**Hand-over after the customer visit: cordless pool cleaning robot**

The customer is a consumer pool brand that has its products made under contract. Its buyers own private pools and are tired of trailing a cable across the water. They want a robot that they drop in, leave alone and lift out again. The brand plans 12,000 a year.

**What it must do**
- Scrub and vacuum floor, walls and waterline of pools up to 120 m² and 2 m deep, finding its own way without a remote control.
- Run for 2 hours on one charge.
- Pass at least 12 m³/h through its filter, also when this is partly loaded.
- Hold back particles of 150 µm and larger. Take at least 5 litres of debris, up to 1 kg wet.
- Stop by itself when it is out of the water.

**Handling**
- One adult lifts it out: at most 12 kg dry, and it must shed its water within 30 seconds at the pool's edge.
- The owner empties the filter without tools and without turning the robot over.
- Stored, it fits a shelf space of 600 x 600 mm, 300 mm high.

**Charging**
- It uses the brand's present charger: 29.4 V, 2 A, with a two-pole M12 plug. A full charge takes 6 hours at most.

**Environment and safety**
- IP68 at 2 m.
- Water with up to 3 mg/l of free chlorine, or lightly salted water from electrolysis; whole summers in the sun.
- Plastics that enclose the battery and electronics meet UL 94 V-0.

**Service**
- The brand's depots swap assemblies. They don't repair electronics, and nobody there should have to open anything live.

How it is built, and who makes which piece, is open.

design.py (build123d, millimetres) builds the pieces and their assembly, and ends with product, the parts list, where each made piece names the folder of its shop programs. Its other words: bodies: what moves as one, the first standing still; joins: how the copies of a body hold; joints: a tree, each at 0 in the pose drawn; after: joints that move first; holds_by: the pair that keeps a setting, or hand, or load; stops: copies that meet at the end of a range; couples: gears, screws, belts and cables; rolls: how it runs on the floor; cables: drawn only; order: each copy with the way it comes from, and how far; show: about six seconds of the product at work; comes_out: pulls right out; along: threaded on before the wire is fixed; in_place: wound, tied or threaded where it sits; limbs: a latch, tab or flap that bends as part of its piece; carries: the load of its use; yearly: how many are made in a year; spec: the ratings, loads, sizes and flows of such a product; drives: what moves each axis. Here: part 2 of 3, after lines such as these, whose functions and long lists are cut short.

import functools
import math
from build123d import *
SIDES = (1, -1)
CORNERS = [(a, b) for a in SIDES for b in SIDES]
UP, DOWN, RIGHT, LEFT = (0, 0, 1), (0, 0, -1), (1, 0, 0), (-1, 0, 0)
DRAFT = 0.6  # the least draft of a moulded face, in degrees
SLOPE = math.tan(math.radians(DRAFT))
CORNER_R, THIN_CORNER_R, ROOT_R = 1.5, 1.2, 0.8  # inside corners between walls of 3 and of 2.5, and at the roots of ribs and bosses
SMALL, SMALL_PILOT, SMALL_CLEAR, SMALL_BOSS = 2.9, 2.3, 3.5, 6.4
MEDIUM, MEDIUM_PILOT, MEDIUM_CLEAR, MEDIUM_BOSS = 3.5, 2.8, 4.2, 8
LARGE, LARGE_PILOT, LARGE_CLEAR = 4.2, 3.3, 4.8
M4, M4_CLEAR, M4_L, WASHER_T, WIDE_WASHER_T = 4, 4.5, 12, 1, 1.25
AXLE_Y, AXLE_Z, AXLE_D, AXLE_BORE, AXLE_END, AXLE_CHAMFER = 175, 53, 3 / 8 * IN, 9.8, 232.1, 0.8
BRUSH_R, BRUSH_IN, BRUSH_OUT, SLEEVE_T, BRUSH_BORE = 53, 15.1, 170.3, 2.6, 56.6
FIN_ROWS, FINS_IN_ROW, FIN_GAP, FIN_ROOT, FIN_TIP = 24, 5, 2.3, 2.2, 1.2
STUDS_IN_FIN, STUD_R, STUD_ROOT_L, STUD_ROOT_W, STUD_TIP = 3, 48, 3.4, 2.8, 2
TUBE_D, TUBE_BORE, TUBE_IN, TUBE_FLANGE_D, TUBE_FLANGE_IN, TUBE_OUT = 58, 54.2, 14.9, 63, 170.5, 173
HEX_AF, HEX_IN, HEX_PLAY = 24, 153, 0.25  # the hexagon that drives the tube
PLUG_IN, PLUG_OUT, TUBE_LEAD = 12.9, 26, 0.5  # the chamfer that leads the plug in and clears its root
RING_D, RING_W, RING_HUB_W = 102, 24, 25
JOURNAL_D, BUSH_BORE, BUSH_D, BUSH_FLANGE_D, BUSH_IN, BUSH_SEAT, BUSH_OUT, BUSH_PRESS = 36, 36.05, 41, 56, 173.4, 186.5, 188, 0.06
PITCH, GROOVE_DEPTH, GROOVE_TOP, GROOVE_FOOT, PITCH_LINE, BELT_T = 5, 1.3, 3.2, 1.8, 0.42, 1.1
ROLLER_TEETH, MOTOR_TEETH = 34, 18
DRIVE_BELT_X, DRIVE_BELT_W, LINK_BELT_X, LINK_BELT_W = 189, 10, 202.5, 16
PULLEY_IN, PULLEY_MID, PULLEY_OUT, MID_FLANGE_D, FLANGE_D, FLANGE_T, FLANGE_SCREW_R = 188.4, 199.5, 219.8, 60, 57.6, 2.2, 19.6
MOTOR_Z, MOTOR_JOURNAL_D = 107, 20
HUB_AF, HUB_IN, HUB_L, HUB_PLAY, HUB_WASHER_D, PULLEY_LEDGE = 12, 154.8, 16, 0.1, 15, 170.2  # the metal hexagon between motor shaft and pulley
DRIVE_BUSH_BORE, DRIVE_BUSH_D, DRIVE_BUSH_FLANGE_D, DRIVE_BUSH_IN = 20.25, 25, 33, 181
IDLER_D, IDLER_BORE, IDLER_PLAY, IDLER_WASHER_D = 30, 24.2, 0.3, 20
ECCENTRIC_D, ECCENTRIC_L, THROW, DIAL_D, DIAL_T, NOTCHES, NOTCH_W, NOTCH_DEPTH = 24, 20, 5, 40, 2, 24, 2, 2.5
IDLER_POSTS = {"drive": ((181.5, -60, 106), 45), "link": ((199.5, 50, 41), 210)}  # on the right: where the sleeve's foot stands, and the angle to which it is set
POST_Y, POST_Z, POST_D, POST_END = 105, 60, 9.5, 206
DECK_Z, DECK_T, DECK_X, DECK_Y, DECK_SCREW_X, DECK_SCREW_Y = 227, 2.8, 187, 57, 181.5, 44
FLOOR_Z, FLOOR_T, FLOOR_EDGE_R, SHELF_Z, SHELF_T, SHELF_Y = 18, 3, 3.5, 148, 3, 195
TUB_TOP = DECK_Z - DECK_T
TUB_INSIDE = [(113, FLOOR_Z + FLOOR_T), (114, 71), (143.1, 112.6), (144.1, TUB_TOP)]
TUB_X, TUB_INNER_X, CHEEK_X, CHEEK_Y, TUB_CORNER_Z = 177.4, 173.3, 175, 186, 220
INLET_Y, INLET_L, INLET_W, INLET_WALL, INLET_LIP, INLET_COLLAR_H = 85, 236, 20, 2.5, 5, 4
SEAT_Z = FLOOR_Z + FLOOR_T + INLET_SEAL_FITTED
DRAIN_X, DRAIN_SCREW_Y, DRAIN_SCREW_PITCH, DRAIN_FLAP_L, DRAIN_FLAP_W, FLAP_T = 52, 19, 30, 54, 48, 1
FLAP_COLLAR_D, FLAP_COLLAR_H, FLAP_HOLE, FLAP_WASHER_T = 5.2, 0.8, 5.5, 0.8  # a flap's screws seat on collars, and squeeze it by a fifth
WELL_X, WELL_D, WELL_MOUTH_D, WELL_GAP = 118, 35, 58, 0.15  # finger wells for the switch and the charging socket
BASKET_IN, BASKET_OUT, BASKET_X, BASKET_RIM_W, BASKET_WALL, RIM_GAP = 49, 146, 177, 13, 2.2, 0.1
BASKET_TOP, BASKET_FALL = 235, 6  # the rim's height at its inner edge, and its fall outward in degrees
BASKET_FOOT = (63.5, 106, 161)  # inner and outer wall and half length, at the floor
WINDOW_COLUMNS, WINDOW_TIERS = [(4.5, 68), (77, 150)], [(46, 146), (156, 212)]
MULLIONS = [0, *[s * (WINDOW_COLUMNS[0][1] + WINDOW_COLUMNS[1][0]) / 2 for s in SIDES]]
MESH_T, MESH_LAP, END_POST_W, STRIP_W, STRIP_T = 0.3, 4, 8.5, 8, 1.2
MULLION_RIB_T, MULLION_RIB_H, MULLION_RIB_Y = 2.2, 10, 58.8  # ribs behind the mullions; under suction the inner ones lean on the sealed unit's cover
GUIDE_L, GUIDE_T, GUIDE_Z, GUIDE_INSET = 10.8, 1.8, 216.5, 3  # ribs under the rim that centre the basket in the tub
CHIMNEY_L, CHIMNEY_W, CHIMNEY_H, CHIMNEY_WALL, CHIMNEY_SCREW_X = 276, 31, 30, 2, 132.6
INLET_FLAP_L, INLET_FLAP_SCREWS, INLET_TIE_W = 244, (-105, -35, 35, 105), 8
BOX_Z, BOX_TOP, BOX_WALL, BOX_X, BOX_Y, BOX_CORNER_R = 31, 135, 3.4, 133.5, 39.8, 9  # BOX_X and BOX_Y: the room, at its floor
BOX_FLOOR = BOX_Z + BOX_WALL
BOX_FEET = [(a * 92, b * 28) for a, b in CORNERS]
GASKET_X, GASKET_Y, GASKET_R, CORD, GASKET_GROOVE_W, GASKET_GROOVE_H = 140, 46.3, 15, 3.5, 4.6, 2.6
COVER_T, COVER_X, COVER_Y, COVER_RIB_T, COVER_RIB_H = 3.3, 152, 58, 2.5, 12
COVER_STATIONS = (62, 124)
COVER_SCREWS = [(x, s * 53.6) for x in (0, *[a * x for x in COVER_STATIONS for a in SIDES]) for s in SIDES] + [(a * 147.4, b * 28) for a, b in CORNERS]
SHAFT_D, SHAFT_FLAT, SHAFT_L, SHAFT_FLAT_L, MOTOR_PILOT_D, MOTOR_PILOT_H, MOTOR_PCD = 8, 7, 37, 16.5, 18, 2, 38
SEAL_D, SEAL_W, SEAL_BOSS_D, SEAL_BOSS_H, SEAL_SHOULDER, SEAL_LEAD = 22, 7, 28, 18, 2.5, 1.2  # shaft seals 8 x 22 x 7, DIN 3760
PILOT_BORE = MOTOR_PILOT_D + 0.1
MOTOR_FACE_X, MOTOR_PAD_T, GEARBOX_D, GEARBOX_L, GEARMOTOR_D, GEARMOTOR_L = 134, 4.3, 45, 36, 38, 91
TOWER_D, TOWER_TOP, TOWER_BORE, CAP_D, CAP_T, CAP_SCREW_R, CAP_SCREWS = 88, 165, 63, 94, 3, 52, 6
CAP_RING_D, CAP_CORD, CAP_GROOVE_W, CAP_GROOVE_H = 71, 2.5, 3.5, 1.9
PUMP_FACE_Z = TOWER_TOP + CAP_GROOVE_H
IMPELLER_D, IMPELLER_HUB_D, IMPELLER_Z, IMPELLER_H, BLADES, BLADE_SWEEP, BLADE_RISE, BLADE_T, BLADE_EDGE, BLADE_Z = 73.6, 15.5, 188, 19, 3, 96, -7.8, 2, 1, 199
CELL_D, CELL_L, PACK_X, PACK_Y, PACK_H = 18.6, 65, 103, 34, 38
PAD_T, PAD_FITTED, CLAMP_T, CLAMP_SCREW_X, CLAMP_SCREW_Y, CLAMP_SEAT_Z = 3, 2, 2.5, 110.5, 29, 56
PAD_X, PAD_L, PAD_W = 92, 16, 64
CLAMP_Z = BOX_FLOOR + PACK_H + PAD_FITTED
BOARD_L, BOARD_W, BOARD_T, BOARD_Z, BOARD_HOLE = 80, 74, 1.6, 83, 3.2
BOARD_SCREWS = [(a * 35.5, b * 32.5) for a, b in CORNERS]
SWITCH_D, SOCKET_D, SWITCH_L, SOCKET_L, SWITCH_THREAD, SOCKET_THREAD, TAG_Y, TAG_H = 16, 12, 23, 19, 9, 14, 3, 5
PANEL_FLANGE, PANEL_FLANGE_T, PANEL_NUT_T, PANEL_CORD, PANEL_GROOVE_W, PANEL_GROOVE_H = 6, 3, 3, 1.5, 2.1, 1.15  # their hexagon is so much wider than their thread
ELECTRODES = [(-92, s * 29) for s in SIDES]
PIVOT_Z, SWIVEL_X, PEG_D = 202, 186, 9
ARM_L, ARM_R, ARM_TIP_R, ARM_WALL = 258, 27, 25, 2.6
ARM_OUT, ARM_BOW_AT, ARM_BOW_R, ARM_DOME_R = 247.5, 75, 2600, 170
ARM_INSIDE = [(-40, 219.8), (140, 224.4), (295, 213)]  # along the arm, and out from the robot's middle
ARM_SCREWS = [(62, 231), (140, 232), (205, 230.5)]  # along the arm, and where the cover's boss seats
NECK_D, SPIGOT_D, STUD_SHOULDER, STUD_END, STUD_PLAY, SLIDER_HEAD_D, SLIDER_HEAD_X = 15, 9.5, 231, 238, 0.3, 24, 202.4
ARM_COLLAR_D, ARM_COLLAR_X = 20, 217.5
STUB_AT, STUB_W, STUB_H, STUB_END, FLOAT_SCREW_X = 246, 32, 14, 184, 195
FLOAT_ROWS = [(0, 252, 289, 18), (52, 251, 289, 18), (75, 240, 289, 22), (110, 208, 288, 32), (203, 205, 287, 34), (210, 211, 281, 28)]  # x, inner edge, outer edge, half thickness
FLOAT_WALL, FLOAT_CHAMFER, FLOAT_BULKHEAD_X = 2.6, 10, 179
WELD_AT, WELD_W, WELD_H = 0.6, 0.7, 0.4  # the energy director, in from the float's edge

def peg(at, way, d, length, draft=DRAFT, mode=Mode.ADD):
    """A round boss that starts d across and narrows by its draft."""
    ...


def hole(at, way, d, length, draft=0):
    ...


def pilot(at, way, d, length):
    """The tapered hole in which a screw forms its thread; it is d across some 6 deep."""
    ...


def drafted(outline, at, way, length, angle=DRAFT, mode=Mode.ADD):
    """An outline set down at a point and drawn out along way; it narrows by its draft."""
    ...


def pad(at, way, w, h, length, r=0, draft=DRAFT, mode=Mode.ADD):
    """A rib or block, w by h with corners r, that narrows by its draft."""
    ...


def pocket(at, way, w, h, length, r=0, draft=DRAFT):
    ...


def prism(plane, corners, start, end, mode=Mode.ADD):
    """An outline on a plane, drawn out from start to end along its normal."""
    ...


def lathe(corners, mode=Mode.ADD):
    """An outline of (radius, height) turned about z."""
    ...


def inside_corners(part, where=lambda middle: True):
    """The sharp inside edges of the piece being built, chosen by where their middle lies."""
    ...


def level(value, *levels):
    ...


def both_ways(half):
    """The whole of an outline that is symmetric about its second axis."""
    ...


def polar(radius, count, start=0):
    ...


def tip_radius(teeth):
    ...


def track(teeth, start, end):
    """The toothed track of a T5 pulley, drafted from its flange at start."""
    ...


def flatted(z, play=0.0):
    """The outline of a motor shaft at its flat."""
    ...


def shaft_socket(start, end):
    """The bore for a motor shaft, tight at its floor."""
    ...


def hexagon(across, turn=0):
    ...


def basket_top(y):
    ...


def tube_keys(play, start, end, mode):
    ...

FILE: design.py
@functools.cache
def make_brush():
    """Drawn as moulded: its bore stretches over the tube."""
    length, sleeve = BRUSH_OUT - BRUSH_IN, TUBE_D / 2 + SLEEVE_T
    fin_l, studs = (length + FIN_GAP) / FINS_IN_ROW - FIN_GAP, STUDS_IN_FIN * FINS_IN_ROW
    with BuildPart() as stud:
        with BuildSketch(Plane.YZ.offset(sleeve - 0.5)):
            Ellipse(STUD_ROOT_W / 2, STUD_ROOT_L / 2)
        with BuildSketch(Plane.YZ.offset(STUD_R)):
            Circle(STUD_TIP / 2)
        loft(ruled=True)
    with BuildPart() as row:
        for k in range(FINS_IN_ROW):
            start = BRUSH_IN + k * (fin_l + FIN_GAP)
            prism(Plane.XY, [(sleeve - 0.5, -FIN_ROOT / 2), (BRUSH_R, -FIN_TIP / 2), (BRUSH_R, FIN_TIP / 2), (sleeve - 0.5, FIN_ROOT / 2)], start, start + fin_l)
        with Locations(*[Location((0, 0, BRUSH_IN + (k + 0.5) * length / studs), 180 / FIN_ROWS) for k in range(studs)]):
            add(stud.part)
    with BuildPart() as part:
        lathe([(BRUSH_BORE / 2, BRUSH_IN), (sleeve, BRUSH_IN), (sleeve, BRUSH_OUT), (BRUSH_BORE / 2, BRUSH_OUT)])
        tube_keys(0.1, BRUSH_IN, BRUSH_OUT, Mode.SUBTRACT)
        with PolarLocations(0, FIN_ROWS):
            add(row.part)
    return part.part


@functools.cache
def make_roller_tube():
    with BuildPart() as part:
        lathe([(0, TUBE_IN), (TUBE_D / 2, TUBE_IN), (TUBE_D / 2, TUBE_FLANGE_IN, ROOT_R), (TUBE_FLANGE_D / 2, TUBE_FLANGE_IN), (TUBE_FLANGE_D / 2, TUBE_OUT), (0, TUBE_OUT)])
        tube_keys(0, TUBE_IN, TUBE_FLANGE_IN, Mode.ADD)
        hole((0, 0, TUBE_IN), UP, TUBE_BORE, TUBE_FLANGE_IN - TUBE_IN, 0.52)
        hole((0, 0, TUBE_IN), UP, TUBE_BORE + 2 * TUBE_LEAD, 2 * TUBE_LEAD, 45)
        drafted(hexagon(HEX_AF + 5.6), (0, 0, TUBE_FLANGE_IN), DOWN, TUBE_FLANGE_IN - HEX_IN - 1)
        fillet(inside_corners(part, lambda p: level(p.Z, TUBE_FLANGE_IN) and math.hypot(p.X, p.Y) < TUBE_BORE / 2), THIN_CORNER_R)
        drafted(hexagon(HEX_AF + HEX_PLAY), (0, 0, TUBE_OUT), DOWN, TUBE_OUT - HEX_IN, mode=Mode.SUBTRACT)
    return part.part


@functools.cache
def make_tube_plug():
    """Carries the tube's inner end on the axle, shut in between tube and centre ring."""
    seat = TUBE_BORE / 2 - 0.25
    end = seat - (PLUG_OUT - TUBE_IN) * math.tan(math.radians(0.52))
    with BuildPart() as part:
        lathe([(AXLE_BORE / 2 + 0.5, PLUG_IN), (TUBE_FLANGE_D / 2, PLUG_IN), (TUBE_FLANGE_D / 2, TUBE_IN), (seat, TUBE_IN, ROOT_R), (end, PLUG_OUT - 0.6), (end - 0.6, PLUG_OUT), (end - 1.8, PLUG_OUT), (end - 2, TUBE_IN, THIN_CORNER_R),
               (AXLE_BORE / 2 + 2.4, TUBE_IN, THIN_CORNER_R), (AXLE_BORE / 2 + 2.2, PLUG_OUT), (AXLE_BORE / 2 + 0.6, PLUG_OUT), (AXLE_BORE / 2 + 0.13, PLUG_OUT - 0.5), (AXLE_BORE / 2, PLUG_IN + 0.5)])
        for x, y in polar(19.5, 6):  # the tube floods and vents through these
            hole((x, y, PLUG_IN), UP, 7, TUBE_IN - PLUG_IN)
    return part.part


@functools.cache
def make_centre_ring():
    rim, hub, bore = RING_D / 2, AXLE_BORE / 2 + 2.8, AXLE_BORE / 2
    half = [(rim, 0), (rim - 0.2, RING_W / 2 - 0.8), (rim - 1, RING_W / 2), (rim - 2.6, RING_W / 2), (rim - 2.8, 1.25, THIN_CORNER_R), (hub + 0.2, 1.25, THIN_CORNER_R), (hub, RING_HUB_W / 2), (bore + 0.6, RING_HUB_W / 2), (bore + 0.13, RING_HUB_W / 2 - 0.5), (bore, 0)]
    with BuildPart() as part:
        lathe([*half, *[(r, -z, *radius) for r, z, *radius in reversed(half) if z]])
    return part.part


@functools.cache
def make_axle():
    with BuildPart() as part:
        Cylinder(AXLE_D / 2, 2 * AXLE_END)
        chamfer(part.edges().filter_by(GeomType.CIRCLE), AXLE_CHAMFER)
    return part.part


def bush(bore, d, flange_d, start):
    """A keyed bush that runs in water; its flange guides the drive belt's inner edge."""
    with BuildPart() as part:
        peg((0, 0, BUSH_SEAT), UP, flange_d, BUSH_OUT - BUSH_SEAT)
        peg((0, 0, BUSH_SEAT), DOWN, d, BUSH_SEAT - start)
        chamfer(part.edges().group_by(Axis.Z)[0], 0.4)
        pad((0, 0, BUSH_SEAT), DOWN, d + 5, 4, 3)
        hole((0, 0, BUSH_OUT), DOWN, bore, BUSH_OUT - start, DRAFT)
        chamfer(part.edges().filter_by(GeomType.CIRCLE).filter_by(lambda e: e.radius < bore / 2 + 0.01), 0.4)
    return part.part


@functools.cache
def make_bush():
    return bush(BUSH_BORE, BUSH_D, BUSH_FLANGE_D, BUSH_IN)


@functools.cache
def make_drive_bush():
    """The pulley rocks on its hub until it bears here, beside the belt, which leaves the gearhead 1.1 N m of bending at rated torque."""
    return bush(DRIVE_BUSH_BORE, DRIVE_BUSH_D, DRIVE_BUSH_FLANGE_D, DRIVE_BUSH_IN)


@functools.cache
def make_roller_pulley():
    """Hexagon, journal and both toothed tracks in one piece."""
    web, rim = PULLEY_MID + FLANGE_T, tip_radius(ROLLER_TEETH) - 4.4
    with BuildPart() as tracks:
        add([track(ROLLER_TEETH, PULLEY_MID, PULLEY_IN), track(ROLLER_TEETH, web, PULLEY_OUT)])
        hole((0, 0, PULLEY_IN), UP, 2 * rim + 0.4, PULLEY_MID - PULLEY_IN, DRAFT)
        hole((0, 0, PULLEY_OUT), DOWN, 2 * rim + 0.4, PULLEY_OUT - web, DRAFT)
    with BuildPart() as part:
        peg((0, 0, PULLEY_MID), UP, MID_FLANGE_D, FLANGE_T)
        peg((0, 0, PULLEY_MID), DOWN, JOURNAL_D, PULLEY_MID - TUBE_OUT)
        drafted(hexagon(HEX_AF), (0, 0, TUBE_OUT), DOWN, TUBE_OUT - HEX_IN)
        for x, y in polar(FLANGE_SCREW_R, 3):
            peg((x, y, web), UP, SMALL_BOSS + 0.3, PULLEY_OUT - web)
            pilot((x, y, PULLEY_OUT), DOWN, SMALL_PILOT, PULLEY_OUT - web)
        bearing = HEX_IN + 10
        lathe([(0, HEX_IN), (AXLE_BORE / 2 + 0.5, HEX_IN), (AXLE_BORE / 2, HEX_IN + 0.5), (AXLE_BORE / 2 + 0.1, bearing), (AXLE_BORE / 2 + 2.2, bearing), (AXLE_BORE / 2 + 2.3, HEX_IN + 2.5), (HEX_AF / 2 - 2.7, HEX_IN + 2.5),
               (HEX_AF / 2 - 2.4, TUBE_OUT + 2.5), (JOURNAL_D / 2 - 2.8, TUBE_OUT + 2.5), (JOURNAL_D / 2 - 2.5, web), (0, web)], Mode.SUBTRACT)
        add(tracks.part)
        for x, y in polar(FLANGE_SCREW_R + 0.6, 3, 60):  # air holes
            hole((x, y, PULLEY_MID), UP, 3.6, FLANGE_T)
    return part.part


@functools.cache
def make_pulley_flange():
    with BuildPart() as part:
        peg((0, 0, PULLEY_OUT), UP, FLANGE_D, FLANGE_T)
        hole((0, 0, PULLEY_OUT), UP, AXLE_BORE + 0.3, FLANGE_T)
        for x, y in polar(FLANGE_SCREW_R, 3):
            hole((x, y, PULLEY_OUT), UP, SMALL_CLEAR, FLANGE_T)
        for x, y in polar(FLANGE_SCREW_R, 6, 30):  # the pulley floods and vents through these
            hole((x, y, PULLEY_OUT), UP, 6, FLANGE_T)
    return part.part


def hub_outline():
    with BuildSketch() as outline:
        add(hexagon(HUB_AF))
        fillet(outline.vertices(), 0.8)
    return outline.sketch


def hub_bore():
    return flatted(0, 0.04)


@functools.cache
def make_drive_hub():
    """Takes the torque off the shaft's flat in metal, and passes it to the pulley on six faces."""
    with BuildPart() as part:
        with BuildSketch(Plane.XY.offset(HUB_IN)):
            add(hub_outline())
            add(hub_bore(), mode=Mode.SUBTRACT)
        extrude(amount=HUB_L)
    return part.part


@functools.cache
def make_motor_pulley():
    """Its journal runs in the drive bush. It floats on the hub, where the washer on the shaft's end keeps it."""
    tip = tip_radius(MOTOR_TEETH)
    with BuildPart() as part:
        peg((0, 0, PULLEY_MID), UP, 2 * tip + 5, FLANGE_T)
        add(track(MOTOR_TEETH, PULLEY_MID, PULLEY_IN))
        peg((0, 0, PULLEY_IN), DOWN, MOTOR_JOURNAL_D, PULLEY_IN - HUB_IN)
        chamfer(part.edges().group_by(Axis.Z)[0], 0.5)
        drafted(hexagon(HUB_AF + HUB_PLAY + 2 * (PULLEY_LEDGE - HUB_IN) * SLOPE), (0, 0, HUB_IN), UP, PULLEY_LEDGE - HUB_IN, mode=Mode.SUBTRACT)
        hole((0, 0, HUB_IN), UP, HUB_AF + 2.6, 1.2, 45)
        hole((0, 0, PULLEY_MID + FLANGE_T), DOWN, 2 * tip - 7.4, PULLEY_MID + FLANGE_T - PULLEY_IN - 2.6, DRAFT)
        hole((0, 0, PULLEY_IN + 3), DOWN, HUB_WASHER_D + 0.9, PULLEY_IN + 3 - PULLEY_LEDGE, DRAFT)
    return part.part


@functools.cache
def make_idler():
    """A crowned roller that fits either way round."""
    half = (ECCENTRIC_L - DIAL_T) / 2 - IDLER_PLAY
    rim, bore, lean = IDLER_D / 2, IDLER_BORE / 2, half * SLOPE
    side = [(rim, 0), (rim - lean, half - 0.5), (rim - lean - 0.5, half), (bore + lean + 0.4, half), (bore + lean, half - 0.4), (bore, 0)]
    with BuildPart() as part:
        lathe([*side, *[(r, -z) for r, z in reversed(side) if z]])
    return part.part


@functools.cache
def make_idler_sleeve():
    """The eccentric on which an idler runs. With its screw slack it is lifted off the key and turned on by a notch."""
    with BuildSketch() as crescent:
        with Locations((THROW, 0)):
            Circle(ECCENTRIC_D / 2 - 2.3)
        Circle(POST_D / 2 + 2.1, mode=Mode.SUBTRACT)
        fillet(crescent.vertices().filter_by(lambda v: abs(v.Y) > 1), 1.2)
    with BuildPart() as part:
        with BuildSketch():
            Circle(DIAL_D / 2)
            with PolarLocations(DIAL_D / 2, NOTCHES):
                Rectangle(2 * NOTCH_DEPTH, NOTCH_W, mode=Mode.SUBTRACT)
        extrude(amount=DIAL_T)
        peg((THROW, 0, DIAL_T), UP, ECCENTRIC_D, ECCENTRIC_L - DIAL_T)
        chamfer(part.edges().group_by(Axis.Z)[-1], 0.4)
        drafted(crescent.sketch, (0, 0, ECCENTRIC_L), DOWN, ECCENTRIC_L - DIAL_T, mode=Mode.SUBTRACT)
        hole((0, 0, 0), UP, POST_D + 0.2, ECCENTRIC_L, DRAFT)
        hole((0, 0, 0), UP, POST_D + 1, 0.5, 45)
    return part.part


def idler_centre(name):
    (_, y, z), angle = IDLER_POSTS[name]
    return Vector(y, z) + Vector(*polar(THROW, 1, angle)[0])


def belt(wheels, start, width):
    """A belt round wheels (y, z, teeth) and past idlers (their name), listed anticlockwise; its teeth are drawn on the free runs only."""
    rounds = [(idler_centre(wheel), -IDLER_D / 2 - BELT_T) if wheel in IDLER_POSTS else (Vector(*wheel[:2]), tip_radius(wheel[2])) for wheel in wheels]
    runs = []
    for (a, ra), (b, rb) in zip(rounds, rounds[1:] + rounds[:1]):
        out = (b - a).normalized().rotate(Axis.Z, -math.degrees(math.acos((ra - rb) / (b - a).length)))
        runs.append((a + out * ra, b + out * rb, out))
    with BuildPart() as part:
        with BuildSketch(Plane.YZ.offset(start)):
            for lift, mode in ((BELT_T, Mode.ADD), (0, Mode.SUBTRACT)):
                with BuildLine():
                    for (p, q, out), (onward, _, next_out) in zip(runs, runs[1:] + runs[:1]):
                        Line(p + out * lift, q + out * lift)
                        TangentArc(q + out * lift, onward + next_out * lift, tangent=(q - p).normalized())
                make_face(mode=mode)
            for p, q, out in runs:
                along = (q - p).normalized()
                with Locations(*[Location(p + along * s, math.degrees(math.atan2(along.Y, along.X))) for s in range(2 * PITCH, int((q - p).length) - 2 * PITCH, PITCH)]):
                    Polygon((-1.4, -0.2), (1.4, -0.2), (0.9, 1.2), (-0.9, 1.2), align=None)
        extrude(amount=width)
    return part.part


@functools.cache
def make_drive_belt():
    return belt([(-AXLE_Y, AXLE_Z, ROLLER_TEETH), (0, MOTOR_Z, MOTOR_TEETH), "drive"], DRIVE_BELT_X, DRIVE_BELT_W)


@functools.cache
def make_link_belt():
    return belt([(-AXLE_Y, AXLE_Z, ROLLER_TEETH), "link", (AXLE_Y, AXLE_Z, ROLLER_TEETH)], LINK_BELT_X, LINK_BELT_W)


# Baskets, built as the rear one

LONG_WALLS = ("inner", "outer")


def basket_wall(z):
    """The inner wall, outer wall and half length of the basket's outside at a height."""
    top = (BASKET_IN + BASKET_RIM_W - BASKET_WALL, BASKET_OUT - BASKET_RIM_W + BASKET_WALL + 1.5, BASKET_X - BASKET_RIM_W + BASKET_WALL)
    share = (z - SEAT_Z) / (BASKET_TOP - SEAT_Z)
    inner, outer, half = [a + (b - a) * share for a, b in zip(BASKET_FOOT, top)]
    return inner + share * (DECK_Y + 0.8 - top[0]), outer, half


@functools.cache
def basket_body(inset=0.0):
    levels = [(*basket_wall(z), z) for z in (SEAT_Z + inset, BASKET_TOP + 2)]
    with BuildPart() as part:
        prism(Plane.YZ, [*[(inner + inset, z) for inner, _, _, z in reversed(levels)], *[(outer - inset, z) for _, outer, _, z in levels]], -BASKET_X, BASKET_X)
        prism(Plane.XZ, both_ways([(half - inset, z) for _, _, half, z in levels]), -BASKET_OUT, 0, Mode.INTERSECT)
        fillet(part.edges().filter_by(lambda e: e.bounding_box().size.Z > 1), 5 - inset)
    return part.part


def over_basket(drop, mode):
    prism(Plane.YZ, [(y, basket_top(BASKET_IN) - (y - BASKET_IN) * math.tan(math.radians(BASKET_FALL)) - drop) for y in (0, 200)] + [(200, 280), (0, 280)], -220, 220, mode)


@functools.cache
def basket_windows(wall):
    """The windows of one wall: "inner", "outer", or the end at 1 or -1."""
    with BuildPart() as part:
        for low, high in WINDOW_TIERS:
            if wall in SIDES:
                edge = [(basket_wall(z)[k] + (1 - 2 * k) * END_POST_W, z) for k, z in ((0, low), (1, low), (1, high), (0, high))]
                prism(Plane.YZ, edge, *sorted((wall * 155, wall * 200)))
            else:
                for s in SIDES:
                    for a, b in WINDOW_COLUMNS:
                        reach = (20, 70) if wall == "inner" else (95, 170)
                        prism(Plane.XZ, [(s * a, low), (s * b, low), (s * b, high), (s * a, high)], -reach[1], -reach[0])
    return part.part


def mullion_ribs(wall):
    """They fade out under the top band, which the mould's cavity has to pass."""
    low, high = WINDOW_TIERS[0][0], WINDOW_TIERS[-1][1]
    if wall == "inner":
        start, way = BASKET_FOOT[0] + 1, -1
        edge = [(start, SEAT_Z + 3), (start - 1, SEAT_Z + 3), (MULLION_RIB_Y, low), (MULLION_RIB_Y, high - 15), (MULLION_RIB_Y + 1, high - 15)]
    else:
        start, way, knee = BASKET_FOOT[1], 1, TUB_INSIDE[1][1]
        edge = [(basket_wall(z)[1] + h, z) for z, h in ((knee, -1), (knee, -0.1), (knee + 30, MULLION_RIB_H), (high - 68, MULLION_RIB_H), (high, -0.2), (high, -1))]
    with BuildPart() as part:
        for x in MULLIONS:
            pad((x, start, (low + high) / 2), (0, way, 0), MULLION_RIB_T, BASKET_TOP, 30)
        prism(Plane.YZ, edge, -BASKET_X, BASKET_X, Mode.INTERSECT)
    return part.part


@functools.cache
def make_basket():
    middle, width = (BASKET_IN + BASKET_OUT) / 2, BASKET_OUT - BASKET_IN
    back = GUIDE_INSET + GUIDE_L / 2
    guides = [guide for s in SIDES for guide in ((s * 110, BASKET_OUT - back, GUIDE_T, GUIDE_L), *[(s * (BASKET_X - back), y, GUIDE_L, GUIDE_T) for y in (75, 120)])]
    with BuildPart() as groove:
        pad((0, middle, 205), UP, 2 * BASKET_X - 3.6, width - 3.6, 30, 3)
        over_basket(BASKET_WALL, Mode.SUBTRACT)
        for x, y, w, l in guides:
            pocket((x, y, BASKET_TOP + 1), DOWN, w + 2 * (w > l), l + 2 * (l > w), 24)
    with BuildPart() as part:
        pad((0, middle, BASKET_TOP + 2), DOWN, 2 * BASKET_X + 0.1, width + 0.1, 24, 4.5)
        # The skirt rests on the deck and the tub's edge, so that no water gets round the basket
        edge = [(0, DECK_Z), (DECK_Y + 1, DECK_Z), (DECK_Y + 1, TUB_TOP), (150, TUB_CORNER_Z), (150, 280), (0, 280)]
        prism(Plane.YZ, edge, -220, 220, Mode.INTERSECT)
        add(groove.part, mode=Mode.SUBTRACT)
        add(basket_body())
        add([mullion_ribs(wall) for wall in LONG_WALLS])
        for x, y, w, l in guides:
            pad((x, y, BASKET_TOP + 1), DOWN, w, l, BASKET_TOP + 1 - GUIDE_Z)
        over_basket(0, Mode.SUBTRACT)
        add(basket_body(BASKET_WALL), mode=Mode.SUBTRACT)
        add([basket_windows(wall) for wall in (*LONG_WALLS, *SIDES)], mode=Mode.SUBTRACT)
        # The mesh lies on the upstream side, flush, and is shut in along each mullion
        add(mesh_panels(MESH_T / 2), mode=Mode.SUBTRACT)
        for wall in LONG_WALLS:
            for x in MULLIONS:
                with BuildSketch(Plane(mesh_place(wall) * Pos(x, SEAT_Z + 1 - MESH_LOW, 0) * Rot(-90, 0, 0))):
                    Polygon(*both_ways([(STRIP_W / 2, -MESH_T - 0.5), (STRIP_W / 2, 0), (STRIP_W / 2 + 0.5, 0), (STRIP_W / 2 - 0.7, STRIP_T)]), align=None)
                extrude(amount=MESH_HIGH - SEAT_Z + 1)
        add(mesh_panels(), mode=Mode.SUBTRACT)
        for s in SIDES:  # the tie across the inlet carries the gate, whose vestige hangs in the opening, clear of the seal
            pocket((s * (INLET_L + INLET_TIE_W) / 4, INLET_Y, SEAT_Z), UP, (INLET_L - INLET_TIE_W) / 2, INLET_W, BASKET_WALL, 4, draft=0)
            hole((s * CHIMNEY_SCREW_X, INLET_Y, SEAT_Z), UP, MEDIUM_CLEAR, BASKET_WALL)
    return part.part


MESH_LOW, MESH_HIGH = WINDOW_TIERS[0][0] - MESH_LAP, WINDOW_TIERS[-1][1] + MESH_LAP + 2


def mesh_place(wall, inward=0.0):
    """Where a mesh panel lies in the basket's inside face."""
    low, high = basket_wall(MESH_LOW), basket_wall(MESH_HIGH)
    if wall in SIDES:
        origin, rise, x_dir = (wall * (low[2] - BASKET_WALL), 0, MESH_LOW), (wall * (high[2] - low[2]), 0, MESH_HIGH - MESH_LOW), Vector(0, 1, 0)
    else:
        k = LONG_WALLS.index(wall)
        origin, rise, x_dir = (0, low[k] + (1 - 2 * k) * BASKET_WALL, MESH_LOW), (0, high[k] - low[k], MESH_HIGH - MESH_LOW), Vector(1 - 2 * k, 0, 0)
    plane = Plane(origin, x_dir=x_dir, z_dir=x_dir.cross(Vector(rise)))
    return Location(plane.offset(inward - MESH_T if wall == -1 else -inward))


def mesh_panels(inward=0.0):
    return [mesh_place(wall, inward) * (make_end_mesh() if wall in SIDES else make_side_mesh()) for wall in (*LONG_WALLS, *SIDES)]


@functools.cache
def make_side_mesh():
    """Polyester cloth with openings of 100 microns, 35 % open; the frame's melt runs through it. Its weave is left out."""
    with BuildPart() as part:
        with BuildSketch():
            RectangleRounded(2 * (WINDOW_COLUMNS[-1][1] + MESH_LAP), MESH_HIGH - MESH_LOW, 2, align=(Align.CENTER, Align.MIN))
        extrude(amount=MESH_T)
    return part.part


END_MESH = [(basket_wall(z)[k] + (1 - 2 * k) * (END_POST_W - 3.2), z - MESH_LOW) for k, z in ((0, MESH_LOW), (1, MESH_LOW), (1, MESH_HIGH), (0, MESH_HIGH))]


@functools.cache
def make_end_mesh():
    with BuildPart() as part:
        with BuildSketch() as outline:
            Polygon(*END_MESH, align=None)
            fillet(outline.vertices(), 2)
        extrude(amount=MESH_T)
    return part.part


INLET_MOUTH_W, INLET_MOUTH_AT, INLET_SCREW_AT = 16, 3.5, -10.4


@functools.cache
def make_inlet():
    """The raised inlet in the basket's floor."""
    with BuildPart() as part:
        pad((0, 0, 0), UP, CHIMNEY_L, CHIMNEY_W, CHIMNEY_H, 5, draft=1)
        pocket((0, 0, 0), UP, CHIMNEY_L - 2 * CHIMNEY_WALL, CHIMNEY_W - 2 * CHIMNEY_WALL, CHIMNEY_H - CHIMNEY_WALL, 3, draft=1)
        for s in SIDES:
            peg((s * CHIMNEY_SCREW_X, 0, CHIMNEY_H - 1), DOWN, MEDIUM_BOSS, CHIMNEY_H - 1)
            pilot((s * CHIMNEY_SCREW_X, 0, 0), UP, MEDIUM_PILOT, CHIMNEY_H - CHIMNEY_WALL)
        for x in INLET_FLAP_SCREWS:
            peg((x, INLET_SCREW_AT, CHIMNEY_H - 1), DOWN, SMALL_BOSS, 10)
            peg((x, INLET_SCREW_AT, CHIMNEY_H), UP, FLAP_COLLAR_D, FLAP_COLLAR_H)
            pilot((x, INLET_SCREW_AT, CHIMNEY_H + FLAP_COLLAR_H), DOWN, SMALL_PILOT, 10.4)
        for x in (-1, 0, 1):
            pocket((x * INLET_L / 3, INLET_MOUTH_AT, CHIMNEY_H), DOWN, INLET_L / 3 - 3, INLET_MOUTH_W, CHIMNEY_WALL, 2, draft=0)
    return part.part


@functools.cache
def make_inlet_flap():
    with BuildPart() as part:
        with BuildSketch():
            RectangleRounded(INLET_FLAP_L, CHIMNEY_W + 0.6, 3)
            with Locations(*[(x, INLET_SCREW_AT) for x in INLET_FLAP_SCREWS]):
                Circle(FLAP_HOLE / 2, mode=Mode.SUBTRACT)
        extrude(amount=FLAP_T)
    return part.part


# Sealed unit

MOTOR_SCREWS = polar(MOTOR_PCD / 2, 4, 45)


def gasket_outline(grow):
    return 2 * (GASKET_X + grow), 2 * (GASKET_Y + grow), GASKET_R + grow


def ring_wall(z, way, inner, outer, height, mode=Mode.ADD):
    """A wall or groove that follows the gasket."""
    with BuildSketch(Plane.XY.offset(z)) as ring:
        RectangleRounded(*gasket_outline(outer))
        RectangleRounded(*gasket_outline(inner), mode=Mode.SUBTRACT)
    extrude(ring.sketch, height, dir=way, mode=mode)


def seal_bore(at, way):
    """The seat of two shaft seals, 22 H8 and without draft, with its lead-in. They stop on a shoulder, whose bore centres the motor."""
    hole(at, way, SEAL_D, SEAL_BOSS_H - SEAL_SHOULDER)
    hole(at, way, SEAL_D + 2 * SEAL_LEAD * math.tan(math.radians(30)), SEAL_LEAD, 30)
    hole(at, way, PILOT_BORE, SEAL_BOSS_H)

@functools.cache
def make_motor_box():
    height, plate = BOX_TOP - BOX_FLOOR, BOX_TOP - GASKET_GROOVE_H
    spread, underside = height * SLOPE, plate - BOX_WALL
    with BuildPart() as part:
        pad((0, 0, plate), DOWN, 2 * (BOX_X + BOX_WALL + spread), 2 * (BOX_Y + BOX_WALL + spread), plate - BOX_Z, BOX_CORNER_R + BOX_WALL)
        fillet(part.edges().group_by(Axis.Z)[0], CORNER_R)
        pad((0, 0, plate), DOWN, 2 * COVER_X, 2 * COVER_Y, BOX_WALL, 22)
        fillet(inside_corners(part), CORNER_R)
        w, l, r = gasket_outline(GASKET_GROOVE_W / 2 + 1.8)
        pad((0, 0, plate), UP, w, l, GASKET_GROOVE_H, r)
        for x, y in COVER_SCREWS:
            peg((x, y, plate), UP, MEDIUM_BOSS, GASKET_GROOVE_H)
            peg((x, y, underside), DOWN, MEDIUM_BOSS, 7)
            if abs(x) < BOX_X:  # a rib runs down from each boss
                pad((x, math.copysign(BOX_Y + 6.5, y), underside), DOWN, 2.9, 10, 75)
            pilot((x, y, BOX_TOP), DOWN, MEDIUM_PILOT, 11.2)
        ring_wall(BOX_TOP, DOWN, -GASKET_GROOVE_W / 2, GASKET_GROOVE_W / 2, GASKET_GROOVE_H, Mode.SUBTRACT)
        for s in SIDES:
            out, face = (s, 0, 0), (s * MOTOR_FACE_X, 0, MOTOR_Z)
            pad(face, out, GEARBOX_D - 6, GEARBOX_D - 1, MOTOR_PAD_T, 3, draft=0)
            peg(face, out, SEAL_BOSS_D + 0.4, SEAL_BOSS_H)
        pocket((0, 0, BOX_TOP), DOWN, 2 * (BOX_X + spread), 2 * (BOX_Y + spread), height, BOX_CORNER_R)
        fillet(inside_corners(part, lambda p: level(p.Z, BOX_FLOOR)), CORNER_R)
        for s in SIDES:
            out = (s, 0, 0)
            for y in SIDES:  # two upright lands seat the motor square on the drafted wall
                pad((s * MOTOR_FACE_X, y * MOTOR_SCREWS[0][0], MOTOR_Z - 6), out, 6.5, GEARBOX_D + 1, 2, draft=0)
            seal_bore((s * (MOTOR_FACE_X + SEAL_BOSS_H), 0, MOTOR_Z), (-s, 0, 0))
            for y, z in MOTOR_SCREWS:
                hole((s * MOTOR_FACE_X, y, MOTOR_Z + z), out, M4_CLEAR, MOTOR_PAD_T)
        for s, d in zip(SIDES, (SWITCH_D, SOCKET_D)):  # a hexagon keeps switch and socket from turning; they seat on the floor, with their O-ring in a groove
            floor = (s * WELL_X, 0, BOX_FLOOR)
            drafted(hexagon(d + PANEL_FLANGE + 5, 90), floor, UP, PANEL_FLANGE_T)
            drafted(hexagon(d + PANEL_FLANGE + 0.3, 90), (*floor[:2], BOX_FLOOR + PANEL_FLANGE_T), DOWN, PANEL_FLANGE_T, mode=Mode.SUBTRACT)
            hole(floor, DOWN, d + 2 * PANEL_GROOVE_W, PANEL_GROOVE_H)
            hole(floor, DOWN, d + 0.2, BOX_WALL)
        for at in BOX_FEET:
            peg((*at, BOX_Z), DOWN, MEDIUM_BOSS + 0.4, BOX_Z - FLOOR_Z - FLOOR_T)
            pilot((*at, FLOOR_Z + FLOOR_T), UP, MEDIUM_PILOT, 10.8)
        for a, b in CORNERS:
            peg((a * CLAMP_SCREW_X, b * CLAMP_SCREW_Y, BOX_FLOOR), UP, MEDIUM_BOSS + 0.4, CLAMP_SEAT_Z - BOX_FLOOR)
            pilot((a * CLAMP_SCREW_X, b * CLAMP_SCREW_Y, CLAMP_SEAT_Z), DOWN, MEDIUM_PILOT, CLAMP_SEAT_Z - BOX_FLOOR)
            pad((a * 70, b * (PACK_Y + 4.3), BOX_FLOOR), UP, 2.2, 8, 20)  # ribs that locate the battery
            pad((a * (PACK_X + 2.3), b * 18, BOX_FLOOR), UP, 4, 2.2, 14)
        fillet(inside_corners(part, lambda p: 0 < abs(p.Y) - BOX_Y - BOX_WALL < spread and CLAMP_SEAT_Z < p.Z < MOTOR_Z), ROOT_R)  # the outside ribs
    return part.part


@functools.cache
def make_box_gasket():
    """EPDM of 50 Shore A, which presses with 1.6 N a millimetre; when box and cover have crept, it is still squeezed by 15 % or more."""
    with BuildPart() as part:
        with BuildSketch(mode=Mode.PRIVATE) as path:
            RectangleRounded(*gasket_outline(0))
        with BuildSketch(Plane.XZ):
            with Locations((GASKET_X, 0)):
                Circle(CORD / 2)
        sweep(path=path.sketch.wire())
    return part.part


@functools.cache
def make_box_cover():
    top = BOX_TOP + COVER_T
    with BuildPart() as part:
        pad((0, 0, BOX_TOP), UP, 2 * COVER_X, 2 * COVER_Y, COVER_T, 22)
        # A rim over the gasket and cross ribs between the screws keep the cord squeezed; notches drain the cells round the electrodes
        w, l, r = gasket_outline(COVER_RIB_T / 2)
        pad((0, 0, top), UP, w, l, COVER_RIB_H, r)
        w, l, r = gasket_outline(COVER_RIB_H * SLOPE - COVER_RIB_T / 2)
        pocket((0, 0, top + COVER_RIB_H), DOWN, w, l, COVER_RIB_H, r)
        pocket((0, 0, top), UP, CAP_SCREW_R - 2, 2 * COVER_Y, COVER_RIB_H, draft=0)
        for a, b in CORNERS:
            pocket((a * (COVER_STATIONS[0] + 12), b * GASKET_Y, top + COVER_RIB_H), DOWN, 2.5, 6, COVER_RIB_H)
        for s in SIDES:
            for y in (-18, 0, 18):
                pad((s * (GASKET_X + 39) / 2, y, top), UP, GASKET_X - 39, COVER_RIB_T, COVER_RIB_H)
            for x in COVER_STATIONS:
                pad((s * x, 0, top), UP, COVER_RIB_T, 2 * GASKET_Y, COVER_RIB_H)
            for b in SIDES:  # lips that locate it in the box
                pad((s * 85, b * (BOX_Y - 0.3), BOX_TOP), DOWN, 70, 2, 3)
            pad((s * (BOX_X - 0.3), 0, BOX_TOP), DOWN, 2, 50, 3)
        tower, foot, lean = TOWER_D / 2, TOWER_D / 2 + 2 * CORNER_R, (TOWER_TOP - top) * SLOPE
        lathe([(0, BOX_TOP), (foot, BOX_TOP), (foot, top), (tower, top, CORNER_R), (tower - lean, TOWER_TOP), (0, TOWER_TOP)])
        for x, y in polar(CAP_SCREW_R, CAP_SCREWS):
            peg((x, y, top), UP, MEDIUM_BOSS + 0.4, TOWER_TOP - top)
            with BuildSketch() as tie:
                Rectangle(8, 2.4, rotation=math.degrees(math.atan2(y, x)))
            drafted(tie.sketch, (x * 0.88, y * 0.88, top), UP, TOWER_TOP - top - 2)
            pilot((x, y, TOWER_TOP), DOWN, MEDIUM_PILOT, TOWER_TOP - top)
        lathe([(0, BOX_TOP), (tower - COVER_T, BOX_TOP), (tower - COVER_T - lean, TOWER_TOP - COVER_T, CORNER_R), (0, TOWER_TOP - COVER_T)], Mode.SUBTRACT)
        hole((0, 0, TOWER_TOP - COVER_T), UP, TOWER_BORE, COVER_T, DRAFT)
        for x, y in COVER_SCREWS:
            hole((x, y, BOX_TOP), UP, MEDIUM_CLEAR, COVER_T)
        for x, y in ELECTRODES:
            hole((x, y, BOX_TOP), UP, M4_CLEAR, COVER_T)
    return part.part


@functools.cache
def make_pump_cap():
    """Of aluminium, and washed by the pump's own stream: it cools the motor, which is bedded on it in heat paste."""
    face, top, boss = PUMP_FACE_Z, PUMP_FACE_Z + CAP_T, PUMP_FACE_Z + SEAL_BOSS_H
    groove, spigot, lean = (CAP_RING_D + CAP_CORD) / 2, TOWER_BORE / 2 - 0.15, 0.15
    inner, outer, neck = groove - CAP_GROOVE_W / 2, groove + CAP_GROOVE_W / 2, SEAL_BOSS_D / 2
    with BuildPart() as part:
        with BuildSketch(Plane.XZ) as section:
            Polygon((0, face), (spigot - 2.1, face), (spigot - 1.7, TOWER_TOP - 2.5), (spigot - 0.5, TOWER_TOP - 2.5), (spigot, TOWER_TOP), (inner - lean, TOWER_TOP), (inner + lean, face),
                    (outer - lean, face), (outer + lean, TOWER_TOP), (outer + 2.2, TOWER_TOP), (outer + 2.5, face), (CAP_D / 2, face), (CAP_D / 2 - lean, top), (neck, top), (neck - 0.4, boss), (0, boss), align=None)
            fillet(section.vertices().filter_by(lambda v: abs(v.Y - top) < 0.01 and v.X < SEAL_BOSS_D), 0.5)
        revolve(section.sketch, Axis.Z)
        for x, y in polar(CAP_SCREW_R - 4, CAP_SCREWS):
            with BuildSketch() as ear:
                RectangleRounded(MEDIUM_BOSS + 10, MEDIUM_BOSS + 2, 2, rotation=math.degrees(math.atan2(y, x)))
            drafted(ear.sketch, (x, y, face), UP, CAP_T, 1.5)
        for x, y in polar(CAP_SCREW_R, CAP_SCREWS):
            peg((x, y, face), DOWN, MEDIUM_BOSS + 0.4, CAP_GROOVE_H, 4)
            hole((x, y, top), DOWN, MEDIUM_CLEAR + 0.5, top - TOWER_TOP, 4)
        seal_bore((0, 0, boss), DOWN)
        for x, y in MOTOR_SCREWS:
            hole((x, y, top), DOWN, M4_CLEAR + 0.4, CAP_T, 5)
    return part.part


def blade_sections(inner, outer, below, above, start=0.0, sweep=BLADE_SWEEP, z=BLADE_Z - BLADE_RISE / 2, rise=BLADE_RISE, taper=0.0):
    """Radial sections along one blade's helix; each face falls away by taper toward both edges."""
    sections = []
    for k in range(7):
        radial = (*polar(1, 1, start + sweep * k / 6)[0], 0)
        less = taper * (k / 3 - 1) ** 2
        with BuildSketch(Plane((0, 0, z + rise * k / 6), x_dir=radial, z_dir=Vector(radial).cross(Vector(UP)))) as section:
            Polygon((inner, less - below), (outer, less - below), (outer, above - less), (inner, above - less), align=None)
        sections.append(section.sketch)
    return sections


@functools.cache
def make_impeller():
    """Three blades with a pitch of 29 and thinned edges; they lift the water when they turn anticlockwise from above."""
    shaft_end = PUMP_FACE_Z + SHAFT_L
    with BuildPart() as blade:
        loft(blade_sections(IMPELLER_HUB_D / 2 - 1.5, IMPELLER_D / 2, BLADE_T / 2, BLADE_T / 2, taper=(BLADE_T - BLADE_EDGE) / 2))
    with BuildPart() as part:
        peg((0, 0, BLADE_Z), UP, IMPELLER_HUB_D, IMPELLER_Z + IMPELLER_H - BLADE_Z)
        peg((0, 0, BLADE_Z), DOWN, IMPELLER_HUB_D, BLADE_Z - IMPELLER_Z)
        with PolarLocations(0, BLADES):
            add(blade.part)
        shaft_socket(IMPELLER_Z, shaft_end)
        hole((0, 0, shaft_end), UP, M4_CLEAR, IMPELLER_H)
    return part.part


@functools.cache
def make_battery_clamp():
    """Holds the battery down through a foam pad beside each pair of screws, and carries the board."""
    top = CLAMP_Z + CLAMP_T
    with BuildPart() as part:
        pad((0, 0, CLAMP_Z), UP, 2 * (CLAMP_SCREW_X + 7), BOARD_W, CLAMP_T, 6)
        for s in SIDES:
            pocket((s * (CLAMP_SCREW_X + 10), 0, CLAMP_Z), UP, 36, 40, CLAMP_T, 4, draft=0)
            pad((0, s * (BOARD_W / 2 - 1), CLAMP_Z), DOWN, 2 * (CLAMP_SCREW_X - 9), 2, 12)
        fillet(inside_corners(part, lambda p: level(p.X, 0)), THIN_CORNER_R)
        for a, b in CORNERS:
            at = (a * CLAMP_SCREW_X, b * CLAMP_SCREW_Y)
            peg((*at, CLAMP_Z), DOWN, 12, CLAMP_Z - CLAMP_SEAT_Z)
            hole((*at, top), DOWN, 7.8, top - CLAMP_SEAT_Z - CLAMP_T, DRAFT)
            hole((*at, CLAMP_SEAT_Z), UP, MEDIUM_CLEAR, CLAMP_T)
        for x, y in BOARD_SCREWS:
            peg((x, y, top), UP, SMALL_BOSS, BOARD_Z - top)
            pilot((x, y, BOARD_Z), DOWN, SMALL_PILOT, BOARD_Z - CLAMP_Z)
        fillet(inside_corners(part, lambda p: level(p.Z, top) or level(p.Z, CLAMP_Z) and abs(p.Y) < CLAMP_SCREW_Y + 1), ROOT_R)
    return part.part


@functools.cache
def make_battery_pad():
    with BuildPart() as part:
        pad((0, 0, 0), UP, PAD_L, PAD_W, PAD_T, 4, draft=0)
    return part.part


@functools.cache
def make_control_board():
    with BuildPart() as part:
        with BuildSketch():
            Rectangle(BOARD_L, BOARD_W)
            with Locations(*BOARD_SCREWS):
                Circle(BOARD_HOLE / 2, mode=Mode.SUBTRACT)
        extrude(amount=BOARD_T)
    return part.part


# Handle; x is along the pivot and y along the arm

def arm_outline(inset):
    with BuildSketch() as outline:
        lean = math.asin((ARM_R - ARM_TIP_R) / ARM_L)
        root, tip = [(at + (r - inset) * math.sin(lean), (r - inset) * math.cos(lean)) for at, r in ((0, ARM_R), (ARM_L, ARM_TIP_R))]
        with BuildLine():
            for s in SIDES:
                Line((root[0], s * root[1]), (tip[0], s * tip[1]))
            ThreePointArc(root, (inset - ARM_R, 0), (root[0], -root[1]))
            ThreePointArc(tip, (ARM_L + ARM_TIP_R - inset, 0), (tip[0], -tip[1]))
        make_face()
    return outline.sketch


def bow_x(at):
    return ARM_OUT - (at - ARM_BOW_AT) ** 2 / (2 * ARM_BOW_R)


@functools.cache
def within_bow(inset):
    """All that lies inboard of the arm's outer face, which is bowed along the arm and domed across it."""
    crest, high = ARM_BOW_R - inset, 60
    edge = crest - high ** 2 / (2 * (ARM_DOME_R - inset))
    with BuildPart() as part:
        with BuildSketch(Plane.XZ.rotated((0, 0, -4))):
            with BuildLine():
                Bezier((edge, -high), (2 * crest - edge, 0), (edge, high))
                Polyline((edge, high), (crest - 120, high), (crest - 120, -high), (edge, -high))
            make_face()
        revolve(axis=Axis.Z, revolution_arc=11)
    return part.part.moved(Location((ARM_OUT - ARM_BOW_R, ARM_BOW_AT, 0)))


@functools.cache
def arm_body(inset=0.0):
    """The arm as one solid, open outboard, or the room inside it."""
    with BuildPart() as inboard:
        with BuildSketch():
            with BuildLine():
                root, knee, tip = [(x + inset, y) for y, x in ARM_INSIDE]
                TangentArc(knee, tip, tangent=Line(root, knee) % 1)
                Polyline(tip, (180, tip[1]), (180, root[1]), root)
            make_face()
        extrude(amount=40, both=True)
    with BuildPart() as part:
        drafted(arm_outline(inset), (ARM_OUT + 2, 0, 0), (-1, 0, 0), ARM_OUT - 198, 1)
        add(inboard.part, mode=Mode.SUBTRACT)
        if not inset:
            fillet(part.edges().filter_by(lambda e: e.bounding_box().max.X < ARM_OUT and e.bounding_box().size.Y > 1), 3)
    return part.part


@functools.cache
def make_handle_arm():
    out, inward = (1, 0, 0), (-1, 0, 0)
    with BuildPart() as fittings:
        peg((215, 0, 0), out, NECK_D + 6.4, STUD_SHOULDER + 2.6 - 215)
        peg((STUD_SHOULDER, 0, 0), out, SPIGOT_D + 6, STUD_END - STUD_SHOULDER)
        pad((215, 0, 0), out, 1.8, 2 * ARM_R, 16)
        for at in (100, 175):
            pad((215, at, 0), out, 1.8, 2 * ARM_R, 19)
        for at, seat in ARM_SCREWS:
            peg((212, at, 0), out, 10.4, seat - 212)
        add(arm_body(ARM_WALL / 2), mode=Mode.INTERSECT)
    with BuildPart() as part:
        add(arm_body())
        pad((224, STUB_AT, 0), inward, STUB_W + 0.6, STUB_H + 0.6, 224 - STUB_END, 4)  # the stub that enters the float
        add(arm_body(ARM_WALL), mode=Mode.SUBTRACT)
        pocket((228, STUB_AT, 0), inward, STUB_W - 4.6, STUB_H - 4.6, 228 - FLOAT_SCREW_X - 4.4, 1.6)
        pocket((STUB_END, STUB_AT, 0), out, STUB_W - 5.4, STUB_H - 5.4, FLOAT_SCREW_X - 4.4 - STUB_END, 1.6)
        for s in SIDES:  # cored on both sides of the screw's boss
            pocket((FLOAT_SCREW_X - 4.4, STUB_AT + s * 8.7, 0), out, 8.6, STUB_H - 5.8, 6.4, 1.4)
        hole((FLOAT_SCREW_X, STUB_AT, STUB_H), DOWN, MEDIUM_CLEAR, 2 * STUB_H)
        add(within_bow(0), mode=Mode.INTERSECT)
        add(fittings.part)
        fillet(inside_corners(part, lambda p: p.X > ARM_COLLAR_X and math.hypot(p.Y, p.Z) > SPIGOT_D), THIN_CORNER_R)
        peg((ARM_COLLAR_X + 5, 0, 0), inward, ARM_COLLAR_D, 5)
        fillet(inside_corners(part, lambda p: p.X > FLOAT_SCREW_X + MEDIUM_CLEAR), ROOT_R)
        hole((ARM_COLLAR_X, 0, 0), out, NECK_D + 0.45, STUD_SHOULDER - ARM_COLLAR_X, DRAFT)
        hole((STUD_SHOULDER, 0, 0), out, SPIGOT_D + 0.3, STUD_END - STUD_SHOULDER, DRAFT)
        for at, seat in ARM_SCREWS:
            hole((212, at, 0), out, 6.6, seat - 2 - 212, DRAFT)
            hole((212, at, 0), out, SMALL_CLEAR, seat - 212)
    return part.part


@functools.cache
def make_arm_cover():
    with BuildPart() as behind:
        add(within_bow(ARM_WALL))
        for at, seat in ARM_SCREWS:
            hole((ARM_OUT + 1, at, 0), (-1, 0, 0), SMALL_BOSS + 0.2, ARM_OUT + 1 - seat, DRAFT)
    with BuildPart() as part:
        drafted(arm_outline(ARM_WALL + 0.4), (ARM_OUT + 2, 0, 0), (-1, 0, 0), 30, 1)
        add(within_bow(0), mode=Mode.INTERSECT)
        add(behind.part, mode=Mode.SUBTRACT)
        hole((STUD_END, 0, 0), (1, 0, 0), 12.6, 12)
        for at, seat in ARM_SCREWS:
            pilot((seat, at, 0), (1, 0, 0), SMALL_PILOT, bow_x(at) - ARM_WALL - seat)
    return part.part


def stud(start, shoulder, end):
    """The neck and spigot on which an arm sits, with the screw's pilot hole in the outer end."""
    peg((start, 0, 0), (1, 0, 0), NECK_D - 0.3 + 2 * SLOPE * (shoulder - start), shoulder - start)
    peg((shoulder, 0, 0), (1, 0, 0), SPIGOT_D, end - shoulder)
    pilot((end, 0, 0), (-1, 0, 0), LARGE_PILOT, 14)


@functools.cache
def make_handle_slider():
    """The right stud, whose head runs behind the slot."""
    with BuildPart() as part:
        stud(SLIDER_HEAD_X, STUD_SHOULDER, STUD_END - STUD_PLAY)
        peg((SLIDER_HEAD_X, 0, 0), (-1, 0, 0), SLIDER_HEAD_D, 3)
        hole((SLIDER_HEAD_X - 3, 0, 0), (1, 0, 0), 9.2, STUD_SHOULDER - 4 - SLIDER_HEAD_X + 3, DRAFT)
    return part.part


def swivel_hole():
    with BuildPart() as part:
        peg((SWIVEL_X, 0, 2 * NECK_D), DOWN, PEG_D + 0.9, 2.6 * NECK_D)
    return part.part


@functools.cache
def make_handle_swivel():
    """The left stud, which turns on a peg of the deck."""
    start = SWIVEL_X - 7
    with BuildPart() as part:
        stud(start, STUD_SHOULDER - STUD_PLAY, STUD_END + STUD_PLAY)
        pad((start, 0, 0), (1, 0, 0), 18, NECK_D + 0.8, 14, 5)
        hole((start, 0, 0), (1, 0, 0), 9.6, STUD_SHOULDER - 4 - start, DRAFT)
        add(swivel_hole(), mode=Mode.SUBTRACT)
    return part.part


def float_rows(inset):
    """The float's rows from end to end, moved in by a wall."""
    half = []
    for k, (x, inner, outer, high) in enumerate(FLOAT_ROWS):
        before, after = FLOAT_ROWS[max(k - 1, 0)], FLOAT_ROWS[min(k + 1, len(FLOAT_ROWS) - 1)]
        steep = max(abs(b[1] - a[1]) / (b[0] - a[0]) for a, b in ((before, FLOAT_ROWS[k]), (FLOAT_ROWS[k], after)) if b[0] > a[0])
        last = k == len(FLOAT_ROWS) - 1
        half.append((x - inset * (1 if last else 0.35 if after is FLOAT_ROWS[-1] else 0), inner + inset * (0.35 if last else min(math.hypot(1, steep), 1.2)), outer - inset * (0.35 if last else 1), high - inset * (0.35 if last else 1)))
    return [(-x, *rest) for x, *rest in reversed(half[1:])] + half


def float_plan(z, inset):
    rows = float_rows(inset)
    with BuildSketch(Plane.XY.offset(z)) as plan:
        Polygon(*[(x, inner) for x, inner, _, _ in rows], *[(x, outer) for x, _, outer, _ in reversed(rows)], align=None)
    return plan.sketch


@functools.cache
def float_body(inset=0.0, radius=0):
    """The upper half of the float as one solid, or the room inside it with its corners rounded."""
    rows, lean = float_rows(inset), math.tan(math.radians(3))
    with BuildPart() as part:
        for row in rows:
            x, inner, outer, high = row
            tilt = math.copysign(lean, x) if row in (rows[0], rows[-1]) else 0
            with BuildSketch(Plane((x, 0, 0), x_dir=(0, 1, 0), z_dir=(1, 0, tilt))) as section:
                Polygon((inner, 0), (outer, 0), (outer - high * lean, high), (inner + high * lean, high), align=None)
                chamfer(section.vertices().group_by(Axis.Y)[-1], FLOAT_CHAMFER - 0.6 * inset)
                if radius:
                    fillet(section.vertices().sort_by(Axis.Y)[2:], 2 * radius)
        loft(ruled=True)
        if radius:
            fillet(part.edges().filter_by(lambda e: e.center().Z > 1 and e.bounding_box().size.X < 2 and abs(e.center().X) > FLOAT_SCREW_X), radius)
    return part.part


def float_mouth(s):
    """The opening for an arm's stub."""
    with BuildPart() as part:
        pad((s * (FLOAT_ROWS[-1][0] - 1), STUB_AT, -2), UP, 12, STUB_W + 1.6, STUB_H / 2 + 2.3, draft=3)
    return part.part


def float_vent(s):
    """Notches by which an end floods and drains."""
    with BuildPart() as part:
        for y in FLOAT_ROWS[-2][1:3]:
            pad((s * (FLOAT_BULKHEAD_X + FLOAT_SCREW_X) / 2, y, -1), UP, 3, 9, 1.8, draft=3)
    return part.part


def chamber_plan(z, inset):
    """The air chamber's outline; at the weld's inset it runs along the middle of the bulkheads."""
    with BuildSketch(Plane.XY.offset(z)) as plan:
        add(float_plan(0, inset))
        Rectangle(2 * (FLOAT_BULKHEAD_X + WELD_AT - inset), 4 * ARM_L, mode=Mode.INTERSECT)
    return plan.sketch


def float_step(outer, inner, clear):
    """The band of the step joint, which stops short of the bulkheads."""
    with BuildSketch() as band:
        add(float_plan(0, outer))
        add(float_plan(0, inner), mode=Mode.SUBTRACT)
        Rectangle(2 * (FLOAT_BULKHEAD_X - clear), 4 * ARM_L, mode=Mode.INTERSECT)
    return band.sketch


def float_root(p):
    """Where the screw's boss and its crossed ribs meet each other and the wall."""
    x, y = abs(abs(p.X) - FLOAT_SCREW_X), abs(p.Y - STUB_AT)
    return p.Z > STUB_H / 2 + 1 and abs(p.X) > FLOAT_BULKHEAD_X and (min(x, y) < 2 or max(x, y) < 7)


def float_half(upper):
    """Two bulkheads shut the air in; beyond them the ends take the arms' stubs."""
    top = max(high for *_, high in FLOAT_ROWS) + 1
    with BuildPart() as bulkheads:
        for s in SIDES:
            pad((s * FLOAT_BULKHEAD_X, STUB_AT, top), DOWN, 2.7, 100, top)
        add(float_body(FLOAT_WALL / 2), mode=Mode.INTERSECT)
    with BuildPart() as fittings:
        for s in SIDES:
            peg((s * FLOAT_SCREW_X, STUB_AT, top), DOWN, 12.4 if upper else MEDIUM_BOSS + 0.4, top - STUB_H / 2)
            # Crossed ribs brace the boss and seat the stub
            pad((s * FLOAT_SCREW_X, STUB_AT, top), DOWN, 2.2, 100, top - STUB_H / 2)
            pad((s * FLOAT_SCREW_X, STUB_AT, top), DOWN, 2 * (FLOAT_SCREW_X - FLOAT_BULKHEAD_X), 2.2, top - STUB_H / 2 - 0.3)
        add(float_body(FLOAT_WALL / 2), mode=Mode.INTERSECT)
    with BuildPart() as director:
        for s, mode in zip(SIDES, (Mode.ADD, Mode.SUBTRACT)):
            loft([chamber_plan(0, WELD_AT - s * WELD_W / 2), chamber_plan(-WELD_H, WELD_AT - s * 0.1)], mode=mode)
    with BuildPart() as part:
        add(float_body())
        add(float_body(FLOAT_WALL, THIN_CORNER_R), mode=Mode.SUBTRACT)
        add(bulkheads.part)
        fillet(inside_corners(part, lambda p: abs(abs(p.X) - FLOAT_BULKHEAD_X) < FLOAT_WALL), THIN_CORNER_R)
        add(fittings.part)
        fillet(inside_corners(part, float_root), ROOT_R)
        # A step joint locates the halves. The energy director, drawn as moulded, runs unbroken round the chamber
        if upper:
            extrude(float_step(FLOAT_WALL / 2 - 0.1, FLOAT_WALL + 0.2, 3), 1.6, dir=UP, mode=Mode.SUBTRACT)
        else:
            extrude(float_step(FLOAT_WALL / 2 + 0.1, FLOAT_WALL, 4), 1.5, dir=DOWN)
            add(director.part)
        for s in SIDES:
            add([float_mouth(s), float_vent(s)], mode=Mode.SUBTRACT)
            if upper:
                hole((s * FLOAT_SCREW_X, STUB_AT, top), DOWN, 8.2, top - STUB_H / 2 - 2.5, DRAFT)
                hole((s * FLOAT_SCREW_X, STUB_AT, 0), UP, MEDIUM_CLEAR, 12)
            else:
                pilot((s * FLOAT_SCREW_X, STUB_AT, STUB_H / 2), UP, MEDIUM_PILOT, top - STUB_H / 2 - 5)
    return part.part


@functools.cache
def make_float_top():
    return float_half(True)


@functools.cache
def make_float_bottom():
    return float_half(False)


# Bought parts

def make_screw(d, length):
    """Pan-head thread-forming screw, A4."""
    head, high = 0.95 * d, 0.83 * d
    with BuildPart() as part:
        lathe([(0, -length), (0.1 * d, -length), (d / 2, 0.8 * d - length), (d / 2, 0), (head, 0), (head, 0.58 * high), (0.65 * head, high), (0, high)])
        for w, h in ((0.9 * d, 0.2 * d), (0.2 * d, 0.9 * d)):
            pocket((0, 0, high), DOWN, w, h, high / 2, draft=0)
    return part.part


def make_cap_screw():
    with BuildPart() as part:
        lathe([(0, -M4_L), (1.55, -M4_L), (M4 / 2, 0.5 - M4_L), (M4 / 2, 0), (3.5, 0), (3.5, 3.6), (3.15, 4), (0, 4)])
        drafted(hexagon(3), (0, 0, 4), DOWN, 2.2, 0, Mode.SUBTRACT)
    return part.part


def make_ring(bore, d, high):
    with BuildPart() as part:
        lathe([(bore / 2, 0), (d / 2, 0), (d / 2, high), (bore / 2, high)])
    return part.part


def make_nut():
    with BuildPart() as part:
        extrude(hexagon(7), 3.2)
        lathe([(0, 3.2), (3.3, 3.2), (3.3, 4.5), (2.8, 5), (0, 5)])
        hole((0, 0, 0), UP, M4, 5)
    return part.part
